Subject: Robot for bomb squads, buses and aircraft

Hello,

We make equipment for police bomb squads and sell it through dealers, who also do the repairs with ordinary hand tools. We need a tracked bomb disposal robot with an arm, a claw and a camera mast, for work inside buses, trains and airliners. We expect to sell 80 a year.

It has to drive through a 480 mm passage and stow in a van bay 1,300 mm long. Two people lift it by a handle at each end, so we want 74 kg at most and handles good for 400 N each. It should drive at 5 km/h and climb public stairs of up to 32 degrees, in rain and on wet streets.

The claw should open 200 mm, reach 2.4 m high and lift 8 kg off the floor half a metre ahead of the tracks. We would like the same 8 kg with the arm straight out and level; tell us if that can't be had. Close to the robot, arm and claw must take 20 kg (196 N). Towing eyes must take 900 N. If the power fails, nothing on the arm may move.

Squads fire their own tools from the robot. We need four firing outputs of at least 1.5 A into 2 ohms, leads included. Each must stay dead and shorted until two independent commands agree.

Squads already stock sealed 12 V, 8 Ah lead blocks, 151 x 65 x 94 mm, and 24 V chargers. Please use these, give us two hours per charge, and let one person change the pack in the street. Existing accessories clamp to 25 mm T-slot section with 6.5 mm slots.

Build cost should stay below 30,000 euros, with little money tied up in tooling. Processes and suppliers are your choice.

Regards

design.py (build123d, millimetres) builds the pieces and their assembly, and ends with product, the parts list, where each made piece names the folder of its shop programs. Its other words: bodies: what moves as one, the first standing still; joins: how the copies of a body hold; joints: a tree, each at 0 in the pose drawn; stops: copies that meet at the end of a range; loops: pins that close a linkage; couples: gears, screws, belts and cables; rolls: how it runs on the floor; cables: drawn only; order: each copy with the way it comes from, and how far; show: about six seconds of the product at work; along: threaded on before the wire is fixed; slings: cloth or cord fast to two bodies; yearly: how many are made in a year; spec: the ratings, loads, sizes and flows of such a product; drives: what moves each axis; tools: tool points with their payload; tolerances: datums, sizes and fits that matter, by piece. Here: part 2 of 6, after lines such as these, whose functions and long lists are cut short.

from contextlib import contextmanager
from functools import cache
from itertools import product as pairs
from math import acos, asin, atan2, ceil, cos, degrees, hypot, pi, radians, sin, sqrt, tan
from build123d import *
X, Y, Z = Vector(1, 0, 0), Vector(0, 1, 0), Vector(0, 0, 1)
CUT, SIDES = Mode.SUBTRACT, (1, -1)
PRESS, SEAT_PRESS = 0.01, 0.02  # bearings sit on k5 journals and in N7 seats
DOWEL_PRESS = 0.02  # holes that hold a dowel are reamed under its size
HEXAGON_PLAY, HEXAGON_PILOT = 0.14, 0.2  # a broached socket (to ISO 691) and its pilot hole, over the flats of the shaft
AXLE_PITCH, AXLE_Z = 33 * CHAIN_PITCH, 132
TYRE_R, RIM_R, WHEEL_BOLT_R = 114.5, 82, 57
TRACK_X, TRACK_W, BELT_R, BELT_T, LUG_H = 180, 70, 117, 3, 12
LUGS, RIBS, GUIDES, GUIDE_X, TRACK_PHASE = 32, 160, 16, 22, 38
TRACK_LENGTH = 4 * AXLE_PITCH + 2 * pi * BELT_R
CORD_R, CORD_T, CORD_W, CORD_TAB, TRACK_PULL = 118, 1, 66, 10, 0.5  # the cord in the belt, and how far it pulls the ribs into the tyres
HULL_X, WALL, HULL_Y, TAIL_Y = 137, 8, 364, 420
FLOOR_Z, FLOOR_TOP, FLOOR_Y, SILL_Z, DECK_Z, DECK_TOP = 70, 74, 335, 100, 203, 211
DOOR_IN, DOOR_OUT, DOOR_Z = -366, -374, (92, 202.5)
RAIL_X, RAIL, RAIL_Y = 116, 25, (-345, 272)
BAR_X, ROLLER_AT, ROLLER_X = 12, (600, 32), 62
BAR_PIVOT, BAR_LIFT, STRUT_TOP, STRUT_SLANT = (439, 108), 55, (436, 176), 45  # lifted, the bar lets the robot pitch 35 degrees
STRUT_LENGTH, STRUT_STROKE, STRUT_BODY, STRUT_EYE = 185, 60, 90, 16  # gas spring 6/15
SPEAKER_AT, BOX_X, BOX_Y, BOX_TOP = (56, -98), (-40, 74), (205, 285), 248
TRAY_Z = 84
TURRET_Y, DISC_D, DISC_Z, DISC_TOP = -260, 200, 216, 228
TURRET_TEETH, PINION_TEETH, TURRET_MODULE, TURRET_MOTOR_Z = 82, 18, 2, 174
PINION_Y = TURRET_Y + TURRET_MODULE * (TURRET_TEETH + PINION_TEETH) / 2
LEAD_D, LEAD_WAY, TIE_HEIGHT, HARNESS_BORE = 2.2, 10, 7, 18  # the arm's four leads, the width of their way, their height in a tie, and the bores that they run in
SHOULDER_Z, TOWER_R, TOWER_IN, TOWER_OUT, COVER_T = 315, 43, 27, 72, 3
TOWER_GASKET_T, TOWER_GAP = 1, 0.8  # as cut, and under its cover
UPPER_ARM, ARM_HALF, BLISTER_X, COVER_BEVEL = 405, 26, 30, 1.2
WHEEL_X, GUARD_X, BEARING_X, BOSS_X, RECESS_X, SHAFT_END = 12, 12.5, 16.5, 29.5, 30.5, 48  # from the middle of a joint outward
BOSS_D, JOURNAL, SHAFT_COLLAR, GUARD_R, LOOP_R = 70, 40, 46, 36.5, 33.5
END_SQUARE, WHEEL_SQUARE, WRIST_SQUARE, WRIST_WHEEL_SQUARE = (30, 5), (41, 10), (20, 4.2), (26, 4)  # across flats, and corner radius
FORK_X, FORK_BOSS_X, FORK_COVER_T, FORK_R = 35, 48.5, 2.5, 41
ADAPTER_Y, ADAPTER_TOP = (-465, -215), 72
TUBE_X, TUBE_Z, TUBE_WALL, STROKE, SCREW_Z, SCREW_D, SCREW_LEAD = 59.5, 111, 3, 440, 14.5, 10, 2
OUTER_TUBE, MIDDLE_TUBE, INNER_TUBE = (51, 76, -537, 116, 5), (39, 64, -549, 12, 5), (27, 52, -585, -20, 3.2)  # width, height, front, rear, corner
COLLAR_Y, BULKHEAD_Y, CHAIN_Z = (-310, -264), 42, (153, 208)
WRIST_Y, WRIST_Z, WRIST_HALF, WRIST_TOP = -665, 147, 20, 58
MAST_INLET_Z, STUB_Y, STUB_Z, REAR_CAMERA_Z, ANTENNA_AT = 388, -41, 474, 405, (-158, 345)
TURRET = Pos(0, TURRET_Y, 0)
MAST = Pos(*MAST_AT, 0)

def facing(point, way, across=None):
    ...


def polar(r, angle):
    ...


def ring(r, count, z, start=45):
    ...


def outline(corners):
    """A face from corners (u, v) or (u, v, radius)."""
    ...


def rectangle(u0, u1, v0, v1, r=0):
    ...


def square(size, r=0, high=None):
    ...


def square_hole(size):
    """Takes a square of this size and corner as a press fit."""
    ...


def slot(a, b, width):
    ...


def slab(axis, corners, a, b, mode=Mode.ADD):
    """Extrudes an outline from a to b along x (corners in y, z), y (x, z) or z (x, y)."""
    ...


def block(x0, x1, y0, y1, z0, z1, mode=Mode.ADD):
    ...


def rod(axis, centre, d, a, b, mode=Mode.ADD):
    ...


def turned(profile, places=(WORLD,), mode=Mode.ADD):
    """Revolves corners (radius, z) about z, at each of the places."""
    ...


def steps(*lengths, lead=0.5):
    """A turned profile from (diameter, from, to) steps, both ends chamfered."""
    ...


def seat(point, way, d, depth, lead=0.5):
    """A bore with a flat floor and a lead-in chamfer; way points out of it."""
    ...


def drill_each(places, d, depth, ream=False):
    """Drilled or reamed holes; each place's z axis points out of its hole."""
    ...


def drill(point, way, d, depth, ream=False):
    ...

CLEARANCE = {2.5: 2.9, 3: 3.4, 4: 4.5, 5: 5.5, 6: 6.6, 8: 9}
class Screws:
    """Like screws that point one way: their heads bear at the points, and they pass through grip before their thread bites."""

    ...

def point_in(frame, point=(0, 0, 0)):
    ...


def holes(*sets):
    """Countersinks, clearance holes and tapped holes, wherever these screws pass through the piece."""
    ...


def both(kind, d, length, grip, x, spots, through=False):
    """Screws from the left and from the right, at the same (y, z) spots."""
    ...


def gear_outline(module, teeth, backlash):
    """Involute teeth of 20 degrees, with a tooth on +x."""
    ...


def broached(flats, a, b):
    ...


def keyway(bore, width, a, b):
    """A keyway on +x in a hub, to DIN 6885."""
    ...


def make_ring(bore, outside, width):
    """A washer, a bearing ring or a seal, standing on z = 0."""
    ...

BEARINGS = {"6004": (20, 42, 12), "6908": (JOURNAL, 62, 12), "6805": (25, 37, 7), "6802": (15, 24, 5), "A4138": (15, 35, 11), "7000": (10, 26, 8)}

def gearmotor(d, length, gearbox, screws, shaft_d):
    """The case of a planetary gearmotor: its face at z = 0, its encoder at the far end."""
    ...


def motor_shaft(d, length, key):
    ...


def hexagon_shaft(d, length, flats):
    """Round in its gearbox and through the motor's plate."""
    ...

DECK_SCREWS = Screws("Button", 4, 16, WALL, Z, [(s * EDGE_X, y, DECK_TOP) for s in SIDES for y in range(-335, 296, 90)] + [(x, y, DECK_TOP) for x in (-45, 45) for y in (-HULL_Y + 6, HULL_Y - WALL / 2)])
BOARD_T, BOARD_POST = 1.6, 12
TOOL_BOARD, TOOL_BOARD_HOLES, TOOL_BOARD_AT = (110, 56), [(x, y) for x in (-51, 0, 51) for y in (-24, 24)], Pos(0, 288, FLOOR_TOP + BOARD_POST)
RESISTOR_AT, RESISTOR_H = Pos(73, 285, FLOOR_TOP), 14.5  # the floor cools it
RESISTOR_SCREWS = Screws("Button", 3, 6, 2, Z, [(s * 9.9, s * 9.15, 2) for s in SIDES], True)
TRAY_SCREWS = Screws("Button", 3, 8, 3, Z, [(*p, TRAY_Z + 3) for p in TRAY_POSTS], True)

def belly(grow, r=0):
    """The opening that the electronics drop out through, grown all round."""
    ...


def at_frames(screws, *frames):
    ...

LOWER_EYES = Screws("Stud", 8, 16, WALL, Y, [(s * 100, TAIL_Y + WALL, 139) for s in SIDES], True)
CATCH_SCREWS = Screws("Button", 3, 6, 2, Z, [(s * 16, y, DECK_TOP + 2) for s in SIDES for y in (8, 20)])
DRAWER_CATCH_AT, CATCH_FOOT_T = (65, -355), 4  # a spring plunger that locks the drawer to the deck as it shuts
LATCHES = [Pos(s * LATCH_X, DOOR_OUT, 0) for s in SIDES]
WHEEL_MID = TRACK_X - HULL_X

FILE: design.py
def tyre_section():
    half = [(RIM_R, 26), (RIM_R + 3, 28), (96, 29.3, 12), (107, 26, 8), (TYRE_R - 3, 18, 25), (TYRE_R, 8, 25)]
    return [(r, WHEEL_MID + z, *round_) for r, z, *round_ in half] + [(r, WHEEL_MID - z, *round_) for r, z, *round_ in half[::-1]]


@cache
def make_ribbed_tyre():
    with BuildPart() as tyre:
        turned(tyre_section())
        for z, floor in ((-15, 2.5), (-5, 1), (5, 1), (15, 2.5)):
            turned(rectangle(TYRE_R - 2 - floor, TYRE_R + 1, WHEEL_MID + z - 1, WHEEL_MID + z + 1), mode=CUT)
    return tyre.part


@cache
def make_lugged_tyre():
    with BuildPart() as tyre:
        turned(tyre_section())
        grooves = [Pos(0, 0, WHEEL_MID) * Rot(0, 0, k * 30) * outline([(103, -8), (120, -12), (120, 12), (103, 8)]) for k in range(12)]
        extrude(grooves, amount=32, both=True, mode=CUT)
    return tyre.part


def on_track(s):
    """The place on the belt's inner face at s along it, in the track's plane: x runs along the belt, y out of it."""
    bend, s = pi * BELT_R, (s + AXLE_PITCH) % TRACK_LENGTH
    half, s = divmod(s, 2 * AXLE_PITCH + bend)
    turn = degrees(max(s - 2 * AXLE_PITCH, 0) / BELT_R)
    return Rot(0, 0, 180 * half) * Pos(min(s, 2 * AXLE_PITCH) - AXLE_PITCH, 0) * Rot(0, 0, -turn) * Pos(0, BELT_R)


def along_track(count, shift=0):
    return [on_track(TRACK_PHASE + (k + shift) * TRACK_LENGTH / count) for k in range(count)]


GUIDE_PLACES = [at * facing((0, 0, s * GUIDE_X), -Y, Z * s) for at in along_track(GUIDES) for s in SIDES]


def belt_band(inner, outer):
    SlotCenterToCenter(2 * AXLE_PITCH, 2 * outer)
    SlotCenterToCenter(2 * AXLE_PITCH, 2 * inner, mode=CUT)


def cord_band():
    """Its tabs reach the track's edges, where the mould holds it."""
    with BuildPart(mode=Mode.PRIVATE) as band:
        with BuildSketch():
            belt_band(CORD_R, CORD_R + CORD_T)
        extrude(amount=TRACK_W / 2, both=True)
        for side in SIDES:
            with BuildSketch(Plane.XY.offset(side * CORD_W / 2)):
                belt_band(BELT_R, BELT_R + BELT_T)
                with Locations(*along_track(LUGS, 0.5)):
                    Rectangle(CORD_TAB, 4 * BELT_T, mode=CUT)
            extrude(amount=side * TRACK_W, mode=CUT)
    return band.part


RIVET_HOLES = [place * Rot(180, 0, 0) * Pos(0, 0, BELT_T + 0.5) for place in GUIDE_PLACES]


@cache
def make_track():
    per_guide, rib = RIBS // GUIDES, TYRE_R - TRACK_PULL - BELT_R
    with BuildPart() as track:
        with BuildSketch():
            belt_band(BELT_R, BELT_R + BELT_T)
            with Locations(*along_track(LUGS, 0.5)):
                Polygon((-16, 0.5), (16, 0.5), (9.5, BELT_T + LUG_H), (-9.5, BELT_T + LUG_H), align=None)
            with Locations(*[at for k, at in enumerate(along_track(RIBS, 0.5)) if 0 < k % per_guide < per_guide - 1]):
                Polygon((-2.2, rib), (2.2, rib), (3.6, 1), (-3.6, 1), align=None)
        extrude(amount=TRACK_W / 2, both=True)
        add(cord_band(), mode=CUT)
        drill_each(RIVET_HOLES, 4.9, 5)
    return track.part


@cache
def make_track_cord():
    with BuildPart() as cord:
        add(cord_band())
        turned(rectangle(0, 2.45, -5, 0), RIVET_HOLES, CUT)
    return cord.part


GUIDE_FACE, GUIDE_HALF = TRACK_W / 2 - GUIDE_X, 10


@cache
def make_track_guide():
    face = Plane.YZ.offset(GUIDE_FACE)
    with BuildPart() as guide:
        extrude(face * outline([(-GUIDE_HALF, 0), (GUIDE_HALF, 0), (GUIDE_HALF, 55, 8), (-GUIDE_HALF, 55, 8)]), amount=3.5, dir=-X, taper=1)
        foot = [Plane.YZ.offset(x) * outline(rectangle(-half, half, low, high)) for x, half, low, high in ((GUIDE_FACE - 1, 9, 0.05, 5), (-4.2, 8.7, 0.22, 4.8))]
        loft(foot, ruled=True)
        loft([Plane.YZ.offset(x) * outline(slot((0, 20), (0, 44), w)) for x, w in ((GUIDE_FACE, 7.8), (GUIDE_FACE - 4, 8))], ruled=True, mode=CUT)
        drill((0, 0, 6), Z, 4.9, 8)
    return guide.part


@cache
def make_guide_rivet():
    tail = -BELT_T - 4.9
    with BuildPart() as rivet:
        turned([(1.3, tail - 0.6), (3.2, tail - 0.6), (3.2, tail), (2.4, tail), (2.4, 0), (6.5, 0), (6.5, 0.8), (3, 1.8), (1.3, 1.8)])
    return rivet.part


# ---------------------------------------------------------------- anti-flip bar
BAR_FOOT_SCREWS = Screws("Countersunk", 5, 20, WALL, -Y, [(0, TAIL_Y, z) for z in (134.5, 147.5)])
STRUT_FOOT = tuple(Vector(STRUT_TOP) + Vector(polar(STRUT_LENGTH, -STRUT_SLANT)))[:2]
STRUT_PINS, BAR_PIN = [Vector(0, *STRUT_TOP), Vector(0, *STRUT_FOOT)], Vector(0, *BAR_PIVOT)
STRUT_NOSE = STRUT_LENGTH - STRUT_EYE - STRUT_BODY
BAR_HEEL = [tuple(BAR_PIN + (Vector(0, TAIL_Y + WALL, z) - BAR_PIN).rotate(Axis.X, -BAR_LIFT))[1:] for z in (137, 90)]  # it meets the bar plate before the gas spring is home
ROLLER_SCREWS = [Screws("Button", 5, 12, 1.2, Z * s, [(0, 0, s * (ROLLER_X + 21.5))]) for s in SIDES]


@cache
def make_bar_plate():
    with BuildPart() as plate:
        slab("y", rectangle(-114, 114, 127, 155, 8), TAIL_Y, TAIL_Y + WALL)
        holes(LOWER_EYES, BAR_FOOT_SCREWS)
    return plate.part


@cache
def make_bar_block():
    half = BAR_X - 0.1
    with BuildPart() as part:
        slab("x", [(TAIL_Y + WALL, 97, 6), (450, 97, 10), (450, 186, 10), (TAIL_Y + WALL, 186, 4)], -half, half)
        block(-3.2, 3.2, TAIL_Y, 452, 157, 190, CUT)
        holes(BAR_FOOT_SCREWS)
        drill((half, *STRUT_TOP), X, 6 - DOWEL_PRESS, 2 * BAR_X + 1, ream=True)
        drill((half, *BAR_PIVOT), X, 8.05, 2 * BAR_X + 1, ream=True)
    return part.part


@cache
def make_bar_side():
    with BuildPart() as side:
        slab("x", [(*BAR_HEEL[0], 3), (*BAR_HEEL[1], 11), (500, 44, 120), (616, 16, 13), (616, 48, 13), (515, 72, 100)], -2, 2)
        for spot in ((468, 87), (488, 72), (511, 60), (532, 53), (551, 48)):
            rod("x", spot, 9, -2, 2, CUT)
        for spot, d in ((BAR_PIVOT, 8 - DOWEL_PRESS), (STRUT_FOOT, 6 - DOWEL_PRESS), (ROLLER_AT, 14.05)):
            drill((2, *spot), X, d, 5, ream=True)
    return side.part


@cache
def make_strut_rod():
    with BuildPart() as strut:
        turned(steps((5.5, 5, 12), (6, 12, STRUT_NOSE + 10), (11.9, STRUT_NOSE + 10, STRUT_NOSE + 16)))
        rod("x", (0, 0), 13, -3, 3)
        rod("x", (0, 0), 6.1, -3, 3, CUT)
    return strut.part


@cache
def make_strut_cylinder():
    with BuildPart() as strut:
        turned(steps((15, STRUT_NOSE, STRUT_LENGTH - STRUT_EYE), (5.5, STRUT_LENGTH - STRUT_EYE, STRUT_LENGTH - 5)))
        turned(steps((6.1, STRUT_NOSE, STRUT_NOSE + 10), (12, STRUT_NOSE + 10, STRUT_NOSE + 16 + STRUT_STROKE), lead=0), mode=CUT)
        rod("x", (0, STRUT_LENGTH), 13, -3, 3)
        rod("x", (0, STRUT_LENGTH), 6.1, -3, 3, CUT)
    return strut.part


@cache
def make_roller_axle():
    end = ROLLER_X + 20.3
    with BuildPart() as shaft:
        turned(steps((9.9, -end, -ROLLER_X), (14, -ROLLER_X, ROLLER_X), (9.9, ROLLER_X, end)))
        holes(*ROLLER_SCREWS)
    return shaft.part


@cache
def make_roller():
    with BuildPart() as roller:
        turned(steps((50, 0, 20), lead=3))
        drill((0, 0, 20), Z, 10, 22, ream=True)
    return roller.part


# ---------------------------------------------------------------- deck
RAIL_SCREWS = Screws("Button", 5, 20, WALL, -Z, [(0, y, -WALL) for y in (-300, -120, 60, 240)])
RAILS = [Pos(s * RAIL_X, 0, DECK_TOP) for s in SIDES]
RAIL_ENDS = [Screws("Button", 5, 12, 3, Y * s, [(0, y + 3 * s, RAIL / 2)]) for y, s in zip(RAIL_Y, (-1, 1))]
RACE_SCREWS = Screws("Countersunk", 5, 20, WALL, Z, ring(52.5, 8, DECK_TOP, 22.5), True)
MOUNT_SCREWS = Screws("Countersunk", 5, 20, WALL, Z, [(s * 36, PINION_Y + y, DECK_TOP) for s in SIDES for y in (5, 18)])
SPEAKER = Pos(*SPEAKER_AT, DECK_TOP)
SPEAKER_SCREWS = Screws("Button", 4, 16, WALL, -Z, [(s * 32, 42, -WALL) for s in SIDES])
HOOD_SCREWS = Screws("Countersunk", 3, 20, 14, Z, [(s * 22, 44, 41) for s in SIDES])
REST_SCREWS = Screws("Stud", 6, 8, 0, Z, [(x, 67, DECK_TOP) for x in (26, 62)], True)
RADIO_SCREWS = Screws("Button", 4, 16, WALL, -Z, [(-60, y, DECK_Z) for y in (55, 170)])
BOX_SCREWS = Screws("Button", 4, 16, WALL, -Z, [(x, y, DECK_Z) for x in (BOX_X[0] + 5.5, BOX_X[1] - 5.5) for y in (BOX_Y[0] + 5.5, BOX_Y[1] - 5.5)])
BUTTONS = Screws("Stud", 16, 8, 0, Z, [(x, 250, BOX_TOP) for x in (18, 50)], True)
BOX_SOCKETS = Screws("Stud", 12, 6, 0, -Y, [(x, BOX_Y[0], 229) for x in (-12, 16, 44)], True)
BOX_POSTS = Screws("Stud", 6, 6, 0, -X, [(BOX_X[0], y, 230) for y in (224, 238, 252, 266)], True)
MAST_BASE_SCREWS = Screws("Button", 6, 20, WALL, -Z, [(0, s * 11, DECK_Z) for s in SIDES])
POST_X = -121
POST_SCREWS = Screws("Button", 4, 20, WALL, -Z, [(POST_X, ANTENNA_AT[1] + y, DECK_Z) for y in (-7, 5)])
DECK_CABLE_HOLES = [(SPEAKER_AT[0], SPEAKER_AT[1] - 6, 10), (-78, 112, 12), (-48, 140, 12)]
BOX_OPENING = rectangle(-24, 58, 218, 262, 6)


@cache
def make_deck():
    with BuildPart() as deck:
        slab("z", rectangle(-HULL_X, HULL_X, DOOR_OUT + 2, HULL_Y, 3), DECK_Z, DECK_TOP)
        seat((0, TURRET_Y, DECK_TOP), Z, 90, WALL)
        slab("z", BOX_OPENING, DECK_Z, DECK_TOP, CUT)
        x, y = DRAWER_CATCH_AT
        slab("x", [(DOOR_OUT, DECK_TOP - 6), (DOOR_OUT + 11, DECK_TOP), (DOOR_OUT, DECK_TOP)], x - 3.5, x + 3.5, CUT)  # the drawer's plunger rides up here
        slab("z", slot((x, y - 1), (x, y + 0.3), 6.4), DECK_TOP - 5, DECK_TOP, CUT)  # and drops in here, before the latches squeeze the gasket
        drill((0, TURRET_Y - STOP_PIN_R, DECK_TOP), Z, STOP_PIN[0] - DOWEL_PRESS, WALL + 1, ream=True)
        for x, y, d in DECK_CABLE_HOLES:
            rod("z", (x, y), d, DECK_Z, DECK_TOP, CUT)
        holes(DECK_SCREWS, MOUNT_SCREWS, REST_SCREWS, RADIO_SCREWS, BOX_SCREWS, POST_SCREWS, *at_frames(RAIL_SCREWS, *RAILS), *at_frames(RACE_SCREWS, TURRET), *at_frames(PAN_HANGERS, TURRET))
        holes(*at_frames(CATCH_SCREWS, *LATCHES), *at_frames(SPEAKER_SCREWS, SPEAKER), *at_frames(MAST_BASE_SCREWS, MAST))
    return deck.part


def rail_section():
    """A 25 mm T-slot section with 6.5 mm slots on its top and sides, about its own middle."""
    h, corners = RAIL / 2, []
    t_slot = [(h, -3.25), (h - 2, -3.25), (h - 2, -6.5), (h - 4, -6.5), (5, -3), (5, 3), (h - 4, 6.5), (h - 2, 6.5), (h - 2, 3.25), (h, 3.25)]
    for quarter in range(3):
        corners += [tuple(Vector(p).rotate(Axis.Z, 90 * quarter))[:2] for p in [(h, -h), *t_slot]]
    return corners + [(-h, -h)]


@cache
def make_rail():
    with BuildPart() as rail:
        slab("y", [(u, v + RAIL / 2) for u, v in rail_section()], *RAIL_Y)
        holes(Screws("Button", 5, 20, WALL, -Z, RAIL_SCREWS.points), *RAIL_ENDS)
    return rail.part


@cache
def make_rail_cap():
    with BuildPart() as cap:
        slab("z", square(RAIL, 2), -3, 0)
        rod("z", (0, 0), 5.5, -3, 0, CUT)
    return cap.part


POD = [(-42, -42, 42), (42, -42, 42), (42, 53, 4), (-42, 53, 4)]


@cache
def make_speaker_base():
    with BuildPart() as base:
        slab("z", POD, 0, 22)
        slab("z", rectangle(-42, 42, 22, 53, 4), 22, 27)
        seat((0, -6, 22), Z, 50, 3)
        rod("z", (0, -6), 46, 0, 22, CUT)
        holes(SPEAKER_SCREWS, HOOD_SCREWS)
    return base.part


@cache
def make_speaker_hood():
    with BuildPart() as hood:
        slab("z", POD, 27, 41)
        chamfer(hood.faces().sort_by(Axis.Z)[-1].edges(), 2)
        rod("z", (0, -4), 68, 27, 38, CUT)
        holes(HOOD_SCREWS)
    return hood.part


@cache
def make_speaker():
    with BuildPart() as speaker:
        turned([(0, 4), (13, 4), (13, 12), (22, 19), (25, 19), (25, 22), (21, 22), (6, 15), (0, 16)])
    return speaker.part


@cache
def make_deck_buffer():
    with BuildPart() as buffer:
        turned([(0, -8), (3, -8), (3, 0), (13, 0), (13, 22), (16, 24), (16, 39, 3), (7, 39), (7, 30), (0, 30)])
    return buffer.part


@cache
def make_radio():
    with BuildPart() as radio:
        slab("z", rectangle(-100, -26, 35, 190, 4), DECK_TOP, DECK_TOP + 24)
        rod("y", (-60, DECK_TOP + 12), 9, 190, 198)
        holes(RADIO_SCREWS)
    return radio.part


@cache
def make_connector_box():
    with BuildPart() as box:
        slab("z", rectangle(*BOX_X, *BOX_Y, 4), DECK_TOP, BOX_TOP)
        slab("z", rectangle(BOX_X[0] + 4, BOX_X[1] - 4, BOX_Y[0] + 11, BOX_Y[1] - 11, 6.5), DECK_TOP, BOX_TOP - 4, CUT)
        slab("z", rectangle(BOX_X[0] + 11, BOX_X[1] - 11, BOX_Y[0] + 4, BOX_Y[1] - 4, 6.5), DECK_TOP, BOX_TOP - 4, CUT)
        holes(BOX_SCREWS, BUTTONS, BOX_SOCKETS, BOX_POSTS)
    return box.part


@cache
def make_push_button():
    with BuildPart() as button:
        turned(steps((13, -26, -8), (16, -8, 0), (26, 0, 4), (21, 4, 6)))
    return button.part


@cache
def make_connector():
    with BuildPart() as plug:
        turned(steps((12, -6, 0), (18, 0, 4), (20, 4, 16), (17, 16, 34), (12, 34, 46)))  # M12 x 1 panel socket with its keyed plug
    return plug.part


@cache
def make_angle_connector():
    with BuildPart() as plug:
        turned(steps((12, -8, 0), (16, 0, 5)))
        slab("z", rectangle(-8, 8, -12, 22, 3), 5, 21)
        rod("y", (0, 13), 12, -28, -12)
    return plug.part


@cache
def make_rear_port(height):
    with BuildPart() as port:
        turned(steps((12, -8, 0), (18, 0, 4), (16, 4, height)))
    return port.part


@cache
def make_binding_post():
    with BuildPart() as post:
        turned(steps((6, -6, 0), (11, 0, 5), (8, 5, 8), (12, 8, 20), lead=1))
    return post.part


# ---------------------------------------------------------------- electronics
TRAY_TOP = TRAY_Z + 3
MAIN_BOARD, MAIN_BOARD_HOLES = (100, 70), [(x, y) for x in (-45, 45) for y in (-30, 30)]
JOINT_BOARD, JOINT_BOARD_HOLES = (70, 44), [(x, y) for x in (-31, 31) for y in (-18, 18)]
ARM_BOARD, ARM_BOARD_HOLES, ARM_BOARD_POST = (96, 46), [(x, y) for x in (-42, 42) for y in (-9, 9)] + [(1, -10)], 8
MAIN_SOCKETS = {"supply": (35, 27), "stop": (25, 27), "tools": (12, 27), "rear": (-1.5, 27), "mast": (-14.5, 27), "radio": (-31, 27),
                "arm": (-33, -27), "speaker": (-20, -27), "camera": (-10, -27), "lamps": (-2, -27), "tracks": (7, -27), "joints": (18, -27), "contactor": (30, -27)}
JOINT_SOCKETS = {"turret": (-14.5, -17), "bus": (6, -15.5), "can": (19, -17), "pan": (-9, 17), "tilt": (9, 17)}
TOOL_SOCKETS = {"claw": (-38, -22), "deck": (-16, -22), "resistor": (14, -22), "bus": (36, -22)}
ARM_SOCKETS = {"hand": (-32, -19), "claw": (-7, -18.5), "wrist": (16, -18.5), "data": (-25, 17.5), "firing": (-10.5, 18.5), "bus": (2, 17), "first": (16, 19), "second": (32, 19)}
MAIN_BOARD_AT, HULL_BOARD_AT = Pos(-35, -65, TRAY_TOP + BOARD_POST), Pos(52, -82, TRAY_TOP + BOARD_POST)
MODULES = {"Track controller": (-30, 28, 76, 64, 24), "Contactor": (52, 0, 54, 36, 40), "Main fuse": (52, -48, 60, 20, 22), "Branch fuses": (46, 40, 60, 26, 22)}  # x, y, length, width, height


def module_screws(name):
    x, y, length, _, _ = MODULES[name]
    return Screws("Button", 3, 6, 3, Z, [(x + s * (length / 2 - 5), y, TRAY_TOP + 3) for s in SIDES], True)


def post_screws(spots, wall, length, post=BOARD_POST):
    return Screws("Countersunk", 3, length, wall, -Z, [(*p, -post - wall) for p in spots], True)


def board_screws(spots):
    return Screws("Button", 3, 6, BOARD_T, Z, [(*p, BOARD_T) for p in spots], True)


@cache
def make_tray():
    with BuildPart() as tray:
        slab("z", belly(-2, 4), TRAY_Z, TRAY_TOP)
        holes(TRAY_SCREWS, *map(module_screws, MODULES), *at_frames(post_screws(MAIN_BOARD_HOLES, 3, 8), MAIN_BOARD_AT), *at_frames(post_screws(JOINT_BOARD_HOLES, 3, 8), HULL_BOARD_AT))
    return tray.part


@cache
def make_module(name):
    x, y, length, width, height = MODULES[name]
    with BuildPart() as module:
        block(x - length / 2, x + length / 2, y - width / 2, y + width / 2, TRAY_TOP, TRAY_TOP + 3)
        block(x - length / 2 + 11, x + length / 2 - 11, y - width / 2, y + width / 2, TRAY_TOP + 3, TRAY_TOP + height)
        holes(module_screws(name))
    return module.part


@cache
def make_firing_resistor():
    with BuildPart() as resistor:
        block(-6.8, 6.8, -13.5, 13.5, 0, RESISTOR_H)
        for x, y, t in RESISTOR_SCREWS.points:
            block(*sorted((0, 1.4 * x)), y - 4.3, y + 4.3, 0, t)
        holes(RESISTOR_SCREWS)
    return resistor.part


def board(size, spots):
    with BuildPart() as pcb:
        slab("z", square(size[0], 0, size[1]), 0, BOARD_T)
        for spot in spots:
            rod("z", spot, 3.2, 0, BOARD_T, CUT)
    return pcb.part


@cache
def make_main_board():
    return board(MAIN_BOARD, MAIN_BOARD_HOLES)


@cache
def make_joint_board():
    return board(JOINT_BOARD, JOINT_BOARD_HOLES)


@cache
def make_tool_board():
    return board(TOOL_BOARD, TOOL_BOARD_HOLES)


@cache
def make_arm_board():
    return board(ARM_BOARD, ARM_BOARD_HOLES)


# ================================================================ turret
HUB_SCREWS = Screws("Countersunk", 5, 35, 22, -Z, ring(32.5, 8, DECK_Z - 22, 22.5))
TOWER_SCREWS = Screws("Countersunk", 8, 25, DISC_TOP - DISC_Z, -Z, [(s * 52, y, DISC_Z) for s in SIDES for y in (-27, 27)])
CAP_T, CAP_HALF, CAP_WING, TOWER_WAY_X = 2, (TOWER_IN - 0.5, 50), (67, 14), 52
CAP_SCREWS = Screws("Countersunk", 3, 8, CAP_T, Z, [(s * 18, y, DISC_TOP) for s in SIDES for y in (-42, 42)])
PAN_Z, PAN_T, PAN_POST = 169, 2, 32  # the pan that carries the arm's leads over the batteries
PAN_POSTS = [(s * 70, y) for s in SIDES for y in (-60, 60)]
PAN_HANGERS = Screws("Countersunk", 3, 14, WALL, Z, [(*p, DECK_TOP) for p in PAN_POSTS], True)
PAN_SCREWS = Screws("Countersunk", 3, 8, PAN_T, -Z, [(*p, PAN_Z) for p in PAN_POSTS], True)
PAN_CLIPS = [Pos(s * 52, 95, PAN_Z + PAN_T) for s in SIDES]
TURRET_SWING, STOP_PIN, STOP_PIN_R = 131, (8, 14), 86  # degrees each way; diameter and length of the stop pins, and their distance from the turret's axis
STOP_TURN = TURRET_SWING + 2 * degrees(asin(STOP_PIN[0] / 2 / STOP_PIN_R))
DISC_STOPS = [polar(STOP_PIN_R, -90 - s * STOP_TURN) for s in SIDES]  # the deck's pin stands in front
HARNESS_PLUG, PLUG_LENGTH = facing((-SHAFT_END - 9, 0, 300), -Z, Y), 30  # behind the right tower's cover
LAMP_LEAD_X, LAMP_LEAD_Z = 35.5, 278
TOWER_POCKET = (10, 252, 6.5)  # rim, floor and corner
TOWER_RIM = [(s * (TOWER_R - 5), z) for s in SIDES for z in (250, SHOULDER_Z)] + [(0, SHOULDER_Z + TOWER_R - 5)]
TURRET_MOTOR = Pos(0, PINION_Y, TURRET_MOTOR_Z)
MOTOR_42_SCREWS = Screws("Countersunk", 4, 12, 6, Z, ring(16, 4, 6))


def lamp_screws(side):
    return Screws("Cap", 3, 16, 10, -Y, [(side * 33, -TOWER_R - 10, z) for z in (270, 315)])


def tower_cover_screws(side):
    return Screws("Countersunk", 3, 10, COVER_T + TOWER_GAP, X * side, [(side * (TOWER_OUT + COVER_T), *p) for p in TOWER_RIM])


def tower_outline(inset=0, bottom=DISC_TOP, corner=0):
    r = TOWER_R - inset
    return [(-r, bottom, corner), (r, bottom, corner), (r, SHOULDER_Z + r, r), (-r, SHOULDER_Z + r, r)]


def cap_outline(grow=0):
    """The cap's wings reach under the towers, so that it roofs the whole cable way."""
    (x, y), (reach, half) = [v + grow for v in CAP_HALF], [v + grow for v in CAP_WING]
    quarter = [(reach, half, 6.3 + grow), (x, half, 3), (x, y, 6.3 + grow)]
    return [(s * u, t * v, r) for s, t in ((1, 1), (-1, 1), (-1, -1), (1, -1)) for u, v, r in quarter[::s * t]]


@cache
def make_disc():
    with BuildPart() as disc:
        turned(steps((49.96, DECK_Z - 19, DECK_Z - 14), (54.96, DECK_Z - 14, DECK_Z), (75, DECK_Z, DISC_Z), (DISC_D, DISC_Z, DISC_TOP), lead=1))  # pilots for gear and race
        rod("z", (0, 0), 36, DECK_Z - 19, DISC_TOP, CUT)
        for spot in DISC_STOPS:
            drill((*spot, DISC_Z), -Z, STOP_PIN[0] - DOWEL_PRESS, DISC_TOP - DISC_Z + 1, ream=True)
        slab("z", cap_outline(0.3), DISC_TOP - CAP_T, DISC_TOP, CUT)
        slab("z", slot((-TOWER_WAY_X - 1, 0), (TOWER_WAY_X + 1, 0), 12.4), DISC_TOP - 8, DISC_TOP, CUT)  # cable way to the towers
        holes(HUB_SCREWS, TOWER_SCREWS, CAP_SCREWS)
    return disc.part


@cache
def make_disc_cap():
    with BuildPart() as cap:
        slab("z", cap_outline(), DISC_TOP - CAP_T, DISC_TOP)
        for s in SIDES:
            rod("z", (s * TOWER_WAY_X, 0), 14, DISC_TOP - CAP_T, DISC_TOP, CUT)
        holes(CAP_SCREWS)
    return cap.part


@cache
def make_cable_pan():
    with BuildPart() as pan:
        half = [(78, -68, 6), (78, 68, 6), (64, 68, 4), (64, 110, 6), (40, 110, 6), (40, 72, 4)]
        slab("z", half + [(-x, y, r) for x, y, r in half[::-1]], PAN_Z, PAN_Z + PAN_T)
        holes(PAN_SCREWS)
    return pan.part


@cache
def make_lead_clip():
    with BuildPart() as clip:
        slab("y", [(-10, 0), (10, 0), (10, 1), (6.4, 1), (6.4, 4), (-6.4, 4), (-6.4, 1), (-10, 1)], -6, 6)
        block(-LEAD_WAY / 2, LEAD_WAY / 2, -6, 6, 0.4, 3, CUT)
    return clip.part


@cache
def make_harness_plug():
    with BuildPart() as plug:
        slab("z", square(19, 2, 16), 0, PLUG_LENGTH - 13)
        slab("z", square(17, 2, 14), PLUG_LENGTH - 13, PLUG_LENGTH)
    return plug.part


@cache
def make_turret_race(outer):
    with BuildPart() as race:
        turned(rectangle(*((42.1, 60) if outer else (27.5, 42)), DECK_Z - 15, DECK_Z))
        holes(RACE_SCREWS if outer else HUB_SCREWS)
    return race.part

@cache
def make_turret_gear():
    low = DECK_Z - 22
    with BuildPart() as gear:
        extrude(Plane.XY.offset(low) * gear_outline(TURRET_MODULE, TURRET_TEETH, 0.15), amount=16, dir=Z)
        turned([(0, low), (25, low), (25, low + 7), (40, low + 7), (40, low + 5), (72, low + 5), (72, low + 16), (0, low + 16)], mode=CUT)
        holes(HUB_SCREWS)
    return gear.part


PINION_SET_SCREW = Screws("Set", 4, 5, 0, -X, [(-11, 0, 24.5)], True)


@cache
def make_turret_pinion():
    with BuildPart() as pinion:
        extrude(Plane.XY.offset(7) * gear_outline(TURRET_MODULE, PINION_TEETH, 0.15), amount=14, dir=Z)
        rod("z", (0, 0), 22, 21, 28)
        rod("z", (0, 0), 12.02, 7, 28, CUT)
        keyway(12, 4, 7, 28)
        holes(PINION_SET_SCREW)
    return pinion.part


@cache
def make_turret_motor_mount():
    with BuildPart() as mount:
        block(-43, 43, -24, 24, 0, 6)
        for s in SIDES:
            block(s * 36 - 7, s * 36 + 7, -3, 24, 6, DECK_Z - TURRET_MOTOR_Z)
        drill((0, 0, 6), Z, 14, 7)
        holes(MOTOR_42_SCREWS, MOUNT_SCREWS.seen_from(TURRET_MOTOR))
    return mount.part


@cache
def make_turret_motor():
    return gearmotor(42, 98, 52, MOTOR_42_SCREWS, 12)


@cache
def make_turret_shaft():
    return motor_shaft(12, 27, key=(4, 8, 24))


def tower(side):
    span = lambda a, b: sorted((side * a, side * b))
    with BuildPart() as part:
        slab("x", tower_outline(), *span(TOWER_IN, TOWER_OUT - TOWER_GAP))
        slab("x", tower_outline(*TOWER_POCKET), *span(SHAFT_END + 1, TOWER_OUT), CUT)
        slab("x", rectangle(-33, 33, 252, 288, 6.5), *span(RECESS_X + 2.5, TOWER_OUT), CUT)
        rod("x", (0, SHOULDER_Z), BOSS_D + 2, *span(TOWER_IN, RECESS_X), CUT)
        slab("x", [(y, SHOULDER_Z + z, r) for y, z, r in square_hole(END_SQUARE)], *span(TOWER_IN, TOWER_OUT), CUT)
        drill((side * TOWER_WAY_X, 0, DISC_TOP), -Z, 14, 26)
        drill((side * LAMP_LEAD_X, -TOWER_R, LAMP_LEAD_Z), -Y, 4, 13)
        holes(TOWER_SCREWS, lamp_screws(side), tower_cover_screws(side))
    return part.part


@cache
def make_left_tower():
    return tower(1)


@cache
def make_right_tower():
    return tower(-1)


@cache
def make_tower_cover():
    with BuildPart() as cover:
        slab("x", tower_outline(), TOWER_OUT, TOWER_OUT + COVER_T)
        chamfer(cover.faces().sort_by(Axis.X)[-1].edges(), COVER_BEVEL)
        holes(tower_cover_screws(1))
    return cover.part


@cache
def make_tower_gasket():
    with BuildPart() as gasket:
        slab("x", tower_outline(), TOWER_OUT - TOWER_GASKET_T, TOWER_OUT)
        slab("x", tower_outline(*TOWER_POCKET), TOWER_OUT - TOWER_GASKET_T, TOWER_OUT, CUT)
        for spot in TOWER_RIM:
            rod("x", spot, CLEARANCE[3], TOWER_OUT - TOWER_GASKET_T, TOWER_OUT, CUT)
    return gasket.part


@cache
def make_lamp_bar():
    with BuildPart() as lamp:
        block(-5, 5, -10, 0, 266, 319)
        block(-5, 5, -14, -10, 274, 311)
        holes(lamp_screws(1).seen_from(Pos(33, -TOWER_R, 0)))
    return lamp.part


@cache
def make_lamp_lenses(base, count):
    with BuildPart() as lenses:
        block(-2, 2, -base - 0.5, -base, -3 * count, 3 * count)
        for k in range(count):
            rod("y", (0, 6 * k - 3 * count + 3), 5.4, -base - 3, -base)
    return lenses.part


# ================================================================ worm drives
class WormDrive:
    """A single-start, right-hand worm at 'out' from its wheel's axis, with its motor toward 'along'; both are (y, z) in the link.
    socket: across flats and depth of the hexagon that the motor drives it by; it slides there, so that its thrust stays out of the gearbox."""

    def __init__(self, centre, along, out, module, teeth, worm_d, thread, bearing, start, end, block_size, face, motor, shaft_d, socket, wheel_w, gap):
        self.centre, self.along, self.out = Vector(centre), Vector(along), Vector(out)
        self.module, self.teeth, self.worm_d, self.thread, self.lead, self.wheel_w, self.gap = module, teeth, worm_d, thread, pi * module, wheel_w, gap
        self.bearing, self.start, self.block, self.face, self.motor, self.shaft_d, self.socket = bearing, start, block_size, face, motor, shaft_d, socket
        self.distance, self.end, self.wheel_r = (module * teeth + worm_d) / 2, end, module * (teeth / 2 + 1) + 1
        self.frame = facing((0, *self.at(0, 0)), (0, *along), (0, -out[0], -out[1]))
        self.mount = Pos(0, 0, face) * Rot(180, 0, 0)

    def at(self, s, n, *radius):
        p = self.centre + self.out * (self.distance + n) + self.along * s
        return (p.X, p.Y, *radius)

    def pocket(self, s0, s1, half, r=3.2):
        return [self.at(s0, -half, r), self.at(s1, -half, r), self.at(s1, half, r), self.at(s0, half, r)]


SHOULDER_SLANT, ELBOW_SLANT = 20, 12
ARM_WORM = dict(module=3, worm_d=28, thread=18, bearing="A4138", start=27, end=41, block_size=40, face=56, motor=(42, 136), shaft_d=12, socket=(10, 17), wheel_w=2 * WHEEL_X, gap=GUARD_X)
SHOULDER_DRIVE = WormDrive((0, 0), polar(1, SHOULDER_SLANT), polar(1, SHOULDER_SLANT - 90), teeth=24, **ARM_WORM)
ELBOW_DRIVE = WormDrive((UPPER_ARM, 0), polar(1, 180 - ELBOW_SLANT), polar(1, 270 - ELBOW_SLANT), teeth=22, **ARM_WORM)
WRIST_DRIVE = WormDrive((0, 0), (1, 0), (0, 1), module=2, teeth=30, worm_d=18, thread=13.5, bearing="7000", start=23, end=35, block_size=32, face=47, motor=(32, 108), shaft_d=8, socket=(6, 10), wheel_w=16, gap=10)
WORM_BACKLASH = 0.07  # modules
WORM_SHIMS, SHIM_T = {"A4138": (25, 35), "7000": (19, 26)}, 0.3  # DIN 988, behind each outer ring: chosen from 0.1 to 0.5 to set the worm's end play
RING_RELIEF = 0.2  # between the outer rings and the inner walls of the blocks' pockets
MOTOR_32_SCREWS = Screws("Countersunk", 3, 10, 6, Z, ring(12, 4, 6))


def worm_groove(w):
    """Radius and width of the thread's floor."""
    return w.worm_d / 2 - 1.2 * w.module, w.lead / 2 + WORM_BACKLASH * w.module - 2.4 * w.module * tan(radians(20))


def worm_blank(w, grinding_stock=0):
    journal, half = BEARINGS[w.bearing][0] + PRESS + grinding_stock, w.thread
    neck = 2 * worm_groove(w)[0] - 0.2
    return steps((journal, -w.start - BEARINGS[w.bearing][2], -w.start), (neck, -w.start, -half), (w.worm_d + 2 * w.module, -half, half), (neck, half, w.start), (journal, w.start, w.face - 6.5))


def worm(w):
    (root, floor), (flats, reach), end = worm_groove(w), w.socket, w.face - 6.5
    depth = 2.2 * w.module + 0.3
    top = floor / 2 + depth * tan(radians(20))
    with BuildPart() as part:
        turned(worm_blank(w))
        groove = Solid.sweep(Plane.XZ * outline([(root, -floor / 2), (root + depth, -top), (root + depth, top), (root, floor / 2)]), Wire([Edge.make_helix(w.lead, w.lead, root)]), is_frenet=True)
        turns = ceil((w.thread + top) / w.lead)
        for k in range(-turns, turns):
            add(groove.moved(Pos(0, 0, k * w.lead)), mode=CUT)
        drill((0, 0, end), Z, flats + HEXAGON_PILOT, reach + 3)
        broached(flats, end - reach, end)
    return part.part


def wheel_section(w, z):
    """The teeth at z from the wheel's middle, as its hob leaves them: all that the worm's thread passes by as the two roll together."""
    (root, floor), pitch_r, hob_r = worm_groove(w), w.module * w.teeth / 2, w.worm_d / 2 + 1.2 * w.module
    low, high = w.distance - sqrt(hob_r ** 2 - z ** 2), min(w.wheel_r, w.distance - sqrt(max((w.worm_d / 2 - w.module) ** 2 - z ** 2, 0)))

    def flank(r, side):
        angles = []
        for turn in (radians(k / 4) for k in range(-140, 141)):
            depth = w.distance - r * cos(turn)
            if hypot(depth, z) < hob_r + 0.001:
                groove = floor / 2 + (hypot(depth, z) - root) * tan(radians(20)) - 0.05
                angles.append(side * (turn + (w.module * atan2(z, depth) / 2 - r * sin(turn)) / pitch_r) + groove / pitch_r)
        return side * degrees(min(angles))

    radii = [low + (high - low) * f for f in (0, 0.15, 0.3, 0.5, 0.75, 1)]
    back, front, pitch = [flank(r, -1) for r in radii], [flank(r, 1) for r in radii], 360 / w.teeth
    tooth = [Edge.make_spline([polar(r, a) for r, a in zip(radii, back)]), Edge.make_line(polar(high, back[-1]), polar(high, front[-1])),
             Edge.make_spline([polar(r, a) for r, a in zip(radii, front)][::-1]), Edge.make_line(polar(low, front[0]), polar(low, back[0] + pitch))]
    return Face(Wire([Pos(0, 0, z) * Rot(0, 0, k * pitch) * edge for k in range(w.teeth) for edge in tooth]))


def worm_wheel(w, bore):
    with BuildPart() as wheel:
        loft([wheel_section(w, k * w.wheel_w / 12) for k in range(-6, 7)])
        slab("z", square_hole(bore), -w.wheel_w, w.wheel_w, CUT)
    return wheel.part


def worm_block(w):
    _, outside, width = BEARINGS[w.bearing]
    with BuildPart() as part:
        slab("y", rectangle(-w.block / 2 + 0.03, w.block / 2 - 0.03, w.start + 0.03, w.end - 0.03, 3.3), -w.block / 2 + 0.03, w.block / 2 - 0.03)
        chamfer([edge for k in (0, -1) for edge in part.faces().sort_by(Axis.Y)[k].edges()], 0.8)
        seat((0, 0, w.start), -Z, outside, width + SHIM_T, 0.3)
        rod("z", (0, 0), outside - 8, w.start, w.end, CUT)
    return part.part


def make_worm_shim(bearing_size):
    bore, outside = WORM_SHIMS[bearing_size]
    return make_ring(bore, outside - 0.1, SHIM_T)


def plate_screw(w, half):
    """From the link's right side into the edge of the motor plate."""
    return Screws("Countersunk", 3, {ARM_HALF: 10, WRIST_HALF: 8}[half], half - w.motor[0] / 2 - 1, -X, [(-half, *w.at(w.face - 3, 0))])


def motor_plate(w, screws, half):
    with BuildPart() as plate:
        slab("z", square(w.motor[0] + 1.7, 2, w.motor[0] + 2), 0, 6)
        rod("z", (0, 0), w.shaft_d + 2, 0, 6, CUT)
        holes(screws, *(plate_screw(w, half).seen_from(w.frame * w.mount * Rot(0, 0, turn)) for turn in (0, 180)))
    return plate.part


@cache
def make_arm_worm():
    return worm(SHOULDER_DRIVE)


@cache
def make_wrist_worm():
    return worm(WRIST_DRIVE)


@cache
def make_shoulder_wheel():
    return worm_wheel(SHOULDER_DRIVE, WHEEL_SQUARE)


@cache
def make_elbow_wheel():
    return worm_wheel(ELBOW_DRIVE, WHEEL_SQUARE)


@cache
def make_wrist_wheel():
    return worm_wheel(WRIST_DRIVE, WRIST_WHEEL_SQUARE)


@cache
def make_arm_worm_block():
    return worm_block(SHOULDER_DRIVE)


@cache
def make_wrist_worm_block():
    return worm_block(WRIST_DRIVE)


@cache
def make_arm_motor_plate():
    return motor_plate(SHOULDER_DRIVE, MOTOR_42_SCREWS, ARM_HALF)


@cache
def make_wrist_motor_plate():
    return motor_plate(WRIST_DRIVE, MOTOR_32_SCREWS, WRIST_HALF)


@cache
def make_arm_motor():
    return gearmotor(*SHOULDER_DRIVE.motor, 58, MOTOR_42_SCREWS, SHOULDER_DRIVE.shaft_d)


@cache
def make_wrist_motor():
    return gearmotor(*WRIST_DRIVE.motor, 44, MOTOR_32_SCREWS, WRIST_DRIVE.shaft_d)


def worm_motor_shaft(w):
    return hexagon_shaft(w.shaft_d, 6 + w.socket[1], w.socket[0])


@cache
def make_arm_motor_shaft():
    return worm_motor_shaft(SHOULDER_DRIVE)


@cache
def make_wrist_motor_shaft():
    return worm_motor_shaft(WRIST_DRIVE)


def mill_square(size, a, b):
    extrude(Plane.XY.offset(a) * (outline(square(70)) - outline(square(*size))), amount=b - a, dir=Z, mode=CUT)


JOURNAL_END = BEARING_X + BEARINGS["6908"][2]
JOINT_SHAFT_BLANK = [(0, -SHAFT_END), (JOURNAL / 2 - 0.7, -SHAFT_END), (JOURNAL / 2 - 0.7, -RECESS_X), (JOURNAL / 2, -JOURNAL_END), (JOURNAL / 2, -BEARING_X), (SHAFT_COLLAR / 2, -BEARING_X),
                     (SHAFT_COLLAR / 2, -WHEEL_X), (25, 2 - WHEEL_X), (25, WHEEL_X - 1), (24, WHEEL_X), (JOURNAL / 2, WHEEL_X), (JOURNAL / 2, JOURNAL_END), (JOURNAL / 2 - 0.7, RECESS_X), (JOURNAL / 2 - 0.7, SHAFT_END), (0, SHAFT_END)]


@cache
def make_joint_shaft():
    """The leads run in its bore, under the right bearing; they pass its wall beside the wheel and, at the elbow, beside the fork."""
    with BuildPart() as shaft:
        turned(JOINT_SHAFT_BLANK)
        for size, a, b in ((END_SQUARE, -SHAFT_END, -RECESS_X), (WHEEL_SQUARE, -WHEEL_X, WHEEL_X), (END_SQUARE, RECESS_X, SHAFT_END)):
            mill_square(size, a, b)
        chamfer([edge for k in (0, -1) for edge in shaft.faces().sort_by(Axis.Z)[k].edges()], 1)
        drill((0, 0, -SHAFT_END), -Z, HARNESS_BORE, SHAFT_END - 8)
        for a, half in ((-BEARING_X - 0.7, 11), (-JOURNAL_END - 6.6, 6)):
            slab("x", rectangle(-half, half, a, a + 6.6, 3.2), 0, 30, CUT)
    return shaft.part


@cache
def make_wheel_spacer():
    with BuildPart() as spacer:
        turned(steps((SHAFT_COLLAR, WHEEL_X, BEARING_X), lead=0.3))
        rod("z", (0, 0), JOURNAL + 0.2, WHEEL_X, BEARING_X, CUT)
    return spacer.part


GUARD_WAY, GUARD_T, GUARD_FLANGE = (10.5, 47), 1, 13  # half the width of the leads' way out of the gear chamber, and its reach


@cache
def make_loop_guard(hand):
    """Parts the leads from wheel and worm; its flange shuts the gear chamber where they leave it along y. The worm lies toward -z."""
    (half, reach), t, back = GUARD_WAY, GUARD_T, -GUARD_X - GUARD_T
    with BuildPart() as guard:
        rod("x", (0, 0), 2 * GUARD_R - 0.6, back, -GUARD_X)
        slab("z", [(back, 0), (back, hand * reach, 2 * t), (back + GUARD_FLANGE, hand * reach), (back + GUARD_FLANGE, hand * (reach - t)), (-GUARD_X, hand * (reach - t), t), (-GUARD_X, 0)], 0.3 - half, half - 0.3)
        block(-20, 0, -30, 30, -40, -LOOP_R - 1, CUT)
        rod("x", (0, 0), SHAFT_COLLAR + 1.5, -20, 0, CUT)
    return guard.part


@cache
def make_shoulder_guard():
    return make_loop_guard(1)


@cache
def make_elbow_guard():
    return make_loop_guard(-1)


def guard_frame(w):
    return Pos(0, w.centre.X, 0) * Rot(degrees(atan2(w.out.Y, w.out.X)) + 90, 0, 0)


WRIST_BOLT = Screws("Button", 8, 16, 2.2, Z, [(0, 0, WRIST_HALF + 15)])
WRIST_COLLAR = 28.5


def wrist_shaft_blank():
    half, gap, end = WRIST_DRIVE.wheel_w / 2, WRIST_DRIVE.gap, WRIST_HALF + 12.8
    return [(0, -17), (12, -17), (12.5, -16.5), (12.5, -gap), (WRIST_COLLAR / 2, -gap), (WRIST_COLLAR / 2, -half), (17, 2.75 - half), (17, half - 1), (16, half), (12.5, half), (12.5, WRIST_HALF - 2), (12.4, WRIST_HALF), (12.4, end), (0, end)]


@cache
def make_wrist_shaft():
    half, end = WRIST_DRIVE.wheel_w / 2, wrist_shaft_blank()[-1][1]
    with BuildPart() as shaft:
        turned(wrist_shaft_blank())
        mill_square(WRIST_WHEEL_SQUARE, -half, half)
        mill_square(WRIST_SQUARE, WRIST_HALF + 1, end)
        chamfer(shaft.faces().sort_by(Axis.Z)[-1].edges(), 0.8)
        holes(WRIST_BOLT)
    return shaft.part


@cache
def make_wrist_spacer():
    half, gap = WRIST_DRIVE.wheel_w / 2, WRIST_DRIVE.gap
    with BuildPart() as spacer:
        turned(rectangle(12.6, WRIST_COLLAR / 2, half, gap))
    return spacer.part


def drive_pockets(w, side):
    """Rooms for the wheel, the worm, its bearing blocks and its motor, in one half of a link."""
    span, tip = lambda depth: sorted((0, side * depth)), w.worm_d / 2 + w.module + 1
    rod("x", tuple(w.centre)[:2], 2 * w.wheel_r + 2, *span(w.gap), CUT)
    slab("x", w.pocket(-w.thread - 1.5, w.thread + 1.5, tip), *span(w.gap), CUT)
    slab("x", w.pocket(-w.start - 7, w.face, tip - 2 * w.module + 1), *span(tip), CUT)
    slab("x", [w.at(s * (w.start + 9), n, 3.2) for s, n in ((-1, -w.block / 2 - 4), (1, -w.block / 2 - 4), (1, 0), (-1, 0))], *span(w.gap), CUT)
    for a, b in ((-w.end, RING_RELIEF - w.start), (w.start - RING_RELIEF, w.end)):
        slab("x", w.pocket(a, b, w.block / 2), *span(w.block / 2), CUT)
    slab("x", w.pocket(w.face - 9.4, w.face + w.motor[1] + 2, w.motor[0] / 2 + 1), *span(w.motor[0] / 2 + 1), CUT)


# ================================================================ upper arm
ARM_RIM = {1: [SHOULDER_DRIVE.at(-23.2, 18), (105, 38), (150, -30), (205, -33), (335, 39), ELBOW_DRIVE.at(23.2, 18)], -1: [SHOULDER_DRIVE.at(23.2, 18), (44, 36), (215, 41), (275, 41), (372, 36), ELBOW_DRIVE.at(-23.2, 18)]}
ARM_SCREWS = [Screws("Countersunk", 4, 35, ARM_HALF, X * s, [(s * ARM_HALF, *p) for p in ARM_RIM[s]]) for s in SIDES]
ARM_DOWELS, DOWEL_POSITION = [(75, 38), (305, 41)], 0.04  # and the zone that their holes keep to
BLISTER = [(76, -24, 5), (218, -24, 5), (218, 31, 5), (160, 31, 60), (76, 10, 5)]
CONTROLLER = (228, 288, 14, 34)  # front, rear, bottom, top
CONTROLLER_SCREWS = Screws("Countersunk", 3, 10, 4, -X, [(-ARM_HALF, y, 24) for y in (234, 282)])
ARM_ROOM, ARM_TIES = 22, [(100, 17), (302, 20)]
ARM_ROOMS = ([(47, 2, 6.5), (60, 0, 6.5), (68, -20, 6.5), (95, -8, 6.5), (185, 20, 6.5), (185, 34, 6.5), (47, 31, 6.5)], [(130, -22, 6.5), (240, -26, 6.5), (240, 20, 6.5), (170, 20, 6.5)], [(176, 43, 6.5), (150, 10, 6.5), (190, -5, 6.5), (352, -22, 6.5), (359, -4, 6.5), (360, 32, 6.5), (292, 36, 6.5), (205, 36, 6.5)])
ARM_BACK = [(-TOWER_R, TOWER_R, TOWER_R), (80, TOWER_R, 300), (165, 47, 300), (300, 47, 300), (UPPER_ARM + FORK_R, FORK_R, FORK_R - 2)]
MOTOR_PLATE_SCREWS = [plate_screw(w, ARM_HALF) for w in (SHOULDER_DRIVE, ELBOW_DRIVE)]


def back_screw(y):
    """One of the row along the arm's back, square to it."""
    a, b = next((Vector(-20, *a[:2]), Vector(-20, *b[:2])) for a, b in zip(ARM_BACK, ARM_BACK[1:]) if y < b[0])
    return Screws("Button", 3, 5, 0, X.cross(b - a).normalized(), [tuple(a + (b - a) * (y - a.Y) / (b.Y - a.Y))])


BACK_SCREWS = [back_screw(y) for y in range(52, 293, 60)]
ARM_BUFFER_STUD = Screws("Stud", 4, 5, 0, Z, [(10, 58, TOWER_R)])


def dowel_holes(side, spots, d, length):
    """Tight in the right half, a slip fit in the left."""
    for spot in spots:
        drill((0, *spot), -X * side, d + (0.02 if side > 0 else -DOWEL_PRESS), length / 2 + 1.5, ream=True)


def arm_half_tolerances(side):
    """The dowel holes are reamed in the set-up that bores the bearing seats, and are gauged from the parting face and these seats."""
    seats = [(side * (BEARING_X + JOURNAL_END) / 2, y, (BEARINGS["6908"][1] - SEAT_PRESS) / 2) for y in (0, UPPER_ARM)]
    return {"general": "ISO 2768-mK", "datums": [(0, UPPER_ARM / 2, -TOWER_R + 6), *seats], "features": [{"at": (side * 4, *spot), "size": "H7", "position": DOWEL_POSITION} for spot in ARM_DOWELS]}


def upper_arm_half(side):
    span = lambda a, b: sorted((side * a, side * b))
    sh, el = SHOULDER_DRIVE, ELBOW_DRIVE
    with BuildPart() as half:
        slab("x", [(-TOWER_R, -18, 30), sh.at(-45, 24, 9), sh.at(48, 26.5, 30), (125, -38, 80), (215, -39, 100), el.at(50, 26, 80), el.at(-45, 24, 10),
                   (UPPER_ARM + 44, -8, 40), *ARM_BACK[::-1]], *span(0, ARM_HALF))
        slab("x", BLISTER, *span(ARM_HALF, BLISTER_X))
        chamfer(half.faces().sort_by(Axis.X)[-1 if side > 0 else 0].edges(), 3)
        for w in (sh, el):
            axis = (w.centre.X, 0)
            rod("x", axis, BOSS_D, *span(ARM_HALF, BOSS_X))
            drive_pockets(w, side)
            rod("x", axis, 2 * LOOP_R, *span(0, BEARING_X), CUT)
            seat((side * BEARING_X, *axis), -X * side, BEARINGS["6908"][1] - SEAT_PRESS, BEARINGS["6908"][2])
            rod("x", axis, 56, *span(0, BOSS_X), CUT)
            if side < 0:
                rod("x", axis, 2 * GUARD_R, *span(0, GUARD_X + GUARD_T), CUT)
                slab("x", slot(tuple(w.centre + w.along * 20)[:2], tuple(w.centre + w.along * 50)[:2], 2 * GUARD_WAY[0]), *span(0, BEARING_X), CUT)
        for room in ARM_ROOMS:
            slab("x", room, *span(0, ARM_ROOM), CUT)
        dowel_holes(side, ARM_DOWELS, 4, 16)
        holes(*ARM_SCREWS, *MOTOR_PLATE_SCREWS, *BACK_SCREWS, ARM_BUFFER_STUD, CONTROLLER_SCREWS)
    return half.part


@cache
def make_arm_buffer():
    with BuildPart() as buffer:
        turned([(0, -ARM_BUFFER_STUD.length), (2, -ARM_BUFFER_STUD.length), (2, 0), (8, 0), (8, 10, 2), (3, 10), (3, 6), (0, 6)])
    return buffer.part


@cache
def make_arm_controller():
    with BuildPart() as controller:
        slab("x", rectangle(*CONTROLLER, 2), -ARM_ROOM, 16)
        holes(CONTROLLER_SCREWS)
    return controller.part


@cache
def make_upper_arm_left():
    return upper_arm_half(1)


@cache
def make_upper_arm_right():
    return upper_arm_half(-1)


# ================================================================ forearm
BLOCK_BOLTS = both("Button", 6, 20, FORK_X - TOWER_IN, FORK_X, [(-181, 30), (-203, 57)])
ADAPTER_BOLTS = both("Button", 6, 20, FORK_X - TOWER_IN, FORK_X, [(-228, 29), (-243, 58), (-419, -3), (-449, -3)])
SADDLE_BOLTS = Screws("Button", 6, 20, 6, Z, [(x, y, ADAPTER_TOP + 6) for x in (-15, 12) for y in (-454, -323)])
COLLAR_BOLTS = Screws("Button", 6, 20, 8, Z, [(-8, y, ADAPTER_TOP + 8) for y in (-298, -276)])
TUBE_LEFT, TUBE_RIGHT = TUBE_X + OUTER_TUBE[0] / 2, TUBE_X - OUTER_TUBE[0] / 2
SADDLE_SCREWS = Screws("Button", 3, 10, 6, -X, [(TUBE_RIGHT - 6, y, TUBE_Z + s * 20) for s in SIDES for y in range(-455, -320, 44)], True)
COLLAR_PLAY, COLLAR_SEAT_PLAY = 0.35, 0.1  # round the stock tube, and at the side that is screwed to it
COLLAR_SCREWS = Screws("Button", 3, 8, 4, X, [(TUBE_LEFT + 4, sum(COLLAR_Y) / 2, TUBE_Z + s * 20) for s in SIDES], True)
ADAPTER_BOARD = facing((5 - TOWER_IN + ARM_BOARD_POST, -395, 47), X, Y)
ADAPTER_BOARD_SCREWS = post_screws(ARM_BOARD_HOLES, 5, 8, ARM_BOARD_POST)
RISER_X, CHAIN_CABLES = 7, [(5, -443, 8), (7, -431, 0), (7, -418, -8)]  # diameter, y at the saddle, x in the chain
LEAD_INLETS = [(TOWER_IN, *tuple(point_in(ADAPTER_BOARD, (*ARM_SOCKETS[name], 0)))[1:]) for name in ("first", "second")]  # under the saddle's eave
HARNESS_Z = 40
CABLE_WAY = [(0, 0), (0, -21.5), (-8, -29.5), (-24, -29.5), (-192, 43)]  # from the elbow shaft along the fork to its block

CHANNEL_RUN = Pos(*CABLE_WAY[-2]) * Rot(0, 0, degrees(atan2(*tuple(Vector(CABLE_WAY[-1]) - Vector(CABLE_WAY[-2]))[1::-1])))  # x runs up the channel, y toward the fork's lower edge
CHANNEL_LID_T = 2
CHANNEL_SCREWS = Screws("Countersunk", 3, 8, CHANNEL_LID_T, X, [(-TOWER_IN, *tuple(point_in(CHANNEL_RUN, (s, -11.3)))[:2]) for s in (40, 77, 114)])
FORK_TAIL = [(-12, -FORK_R - 4.4, 30), (FORK_R, -FORK_R + 6, 30), (FORK_R, FORK_R, 30)]
FORK_BOSS = [*FORK_TAIL, (-205, FORK_R, 9)]
FORK_COVER_SCREWS = both("Countersunk", 3, 8, FORK_COVER_T, FORK_BOSS_X + FORK_COVER_T, [(27, 27), (24, -25), (-70, -8), (-150, 31)])
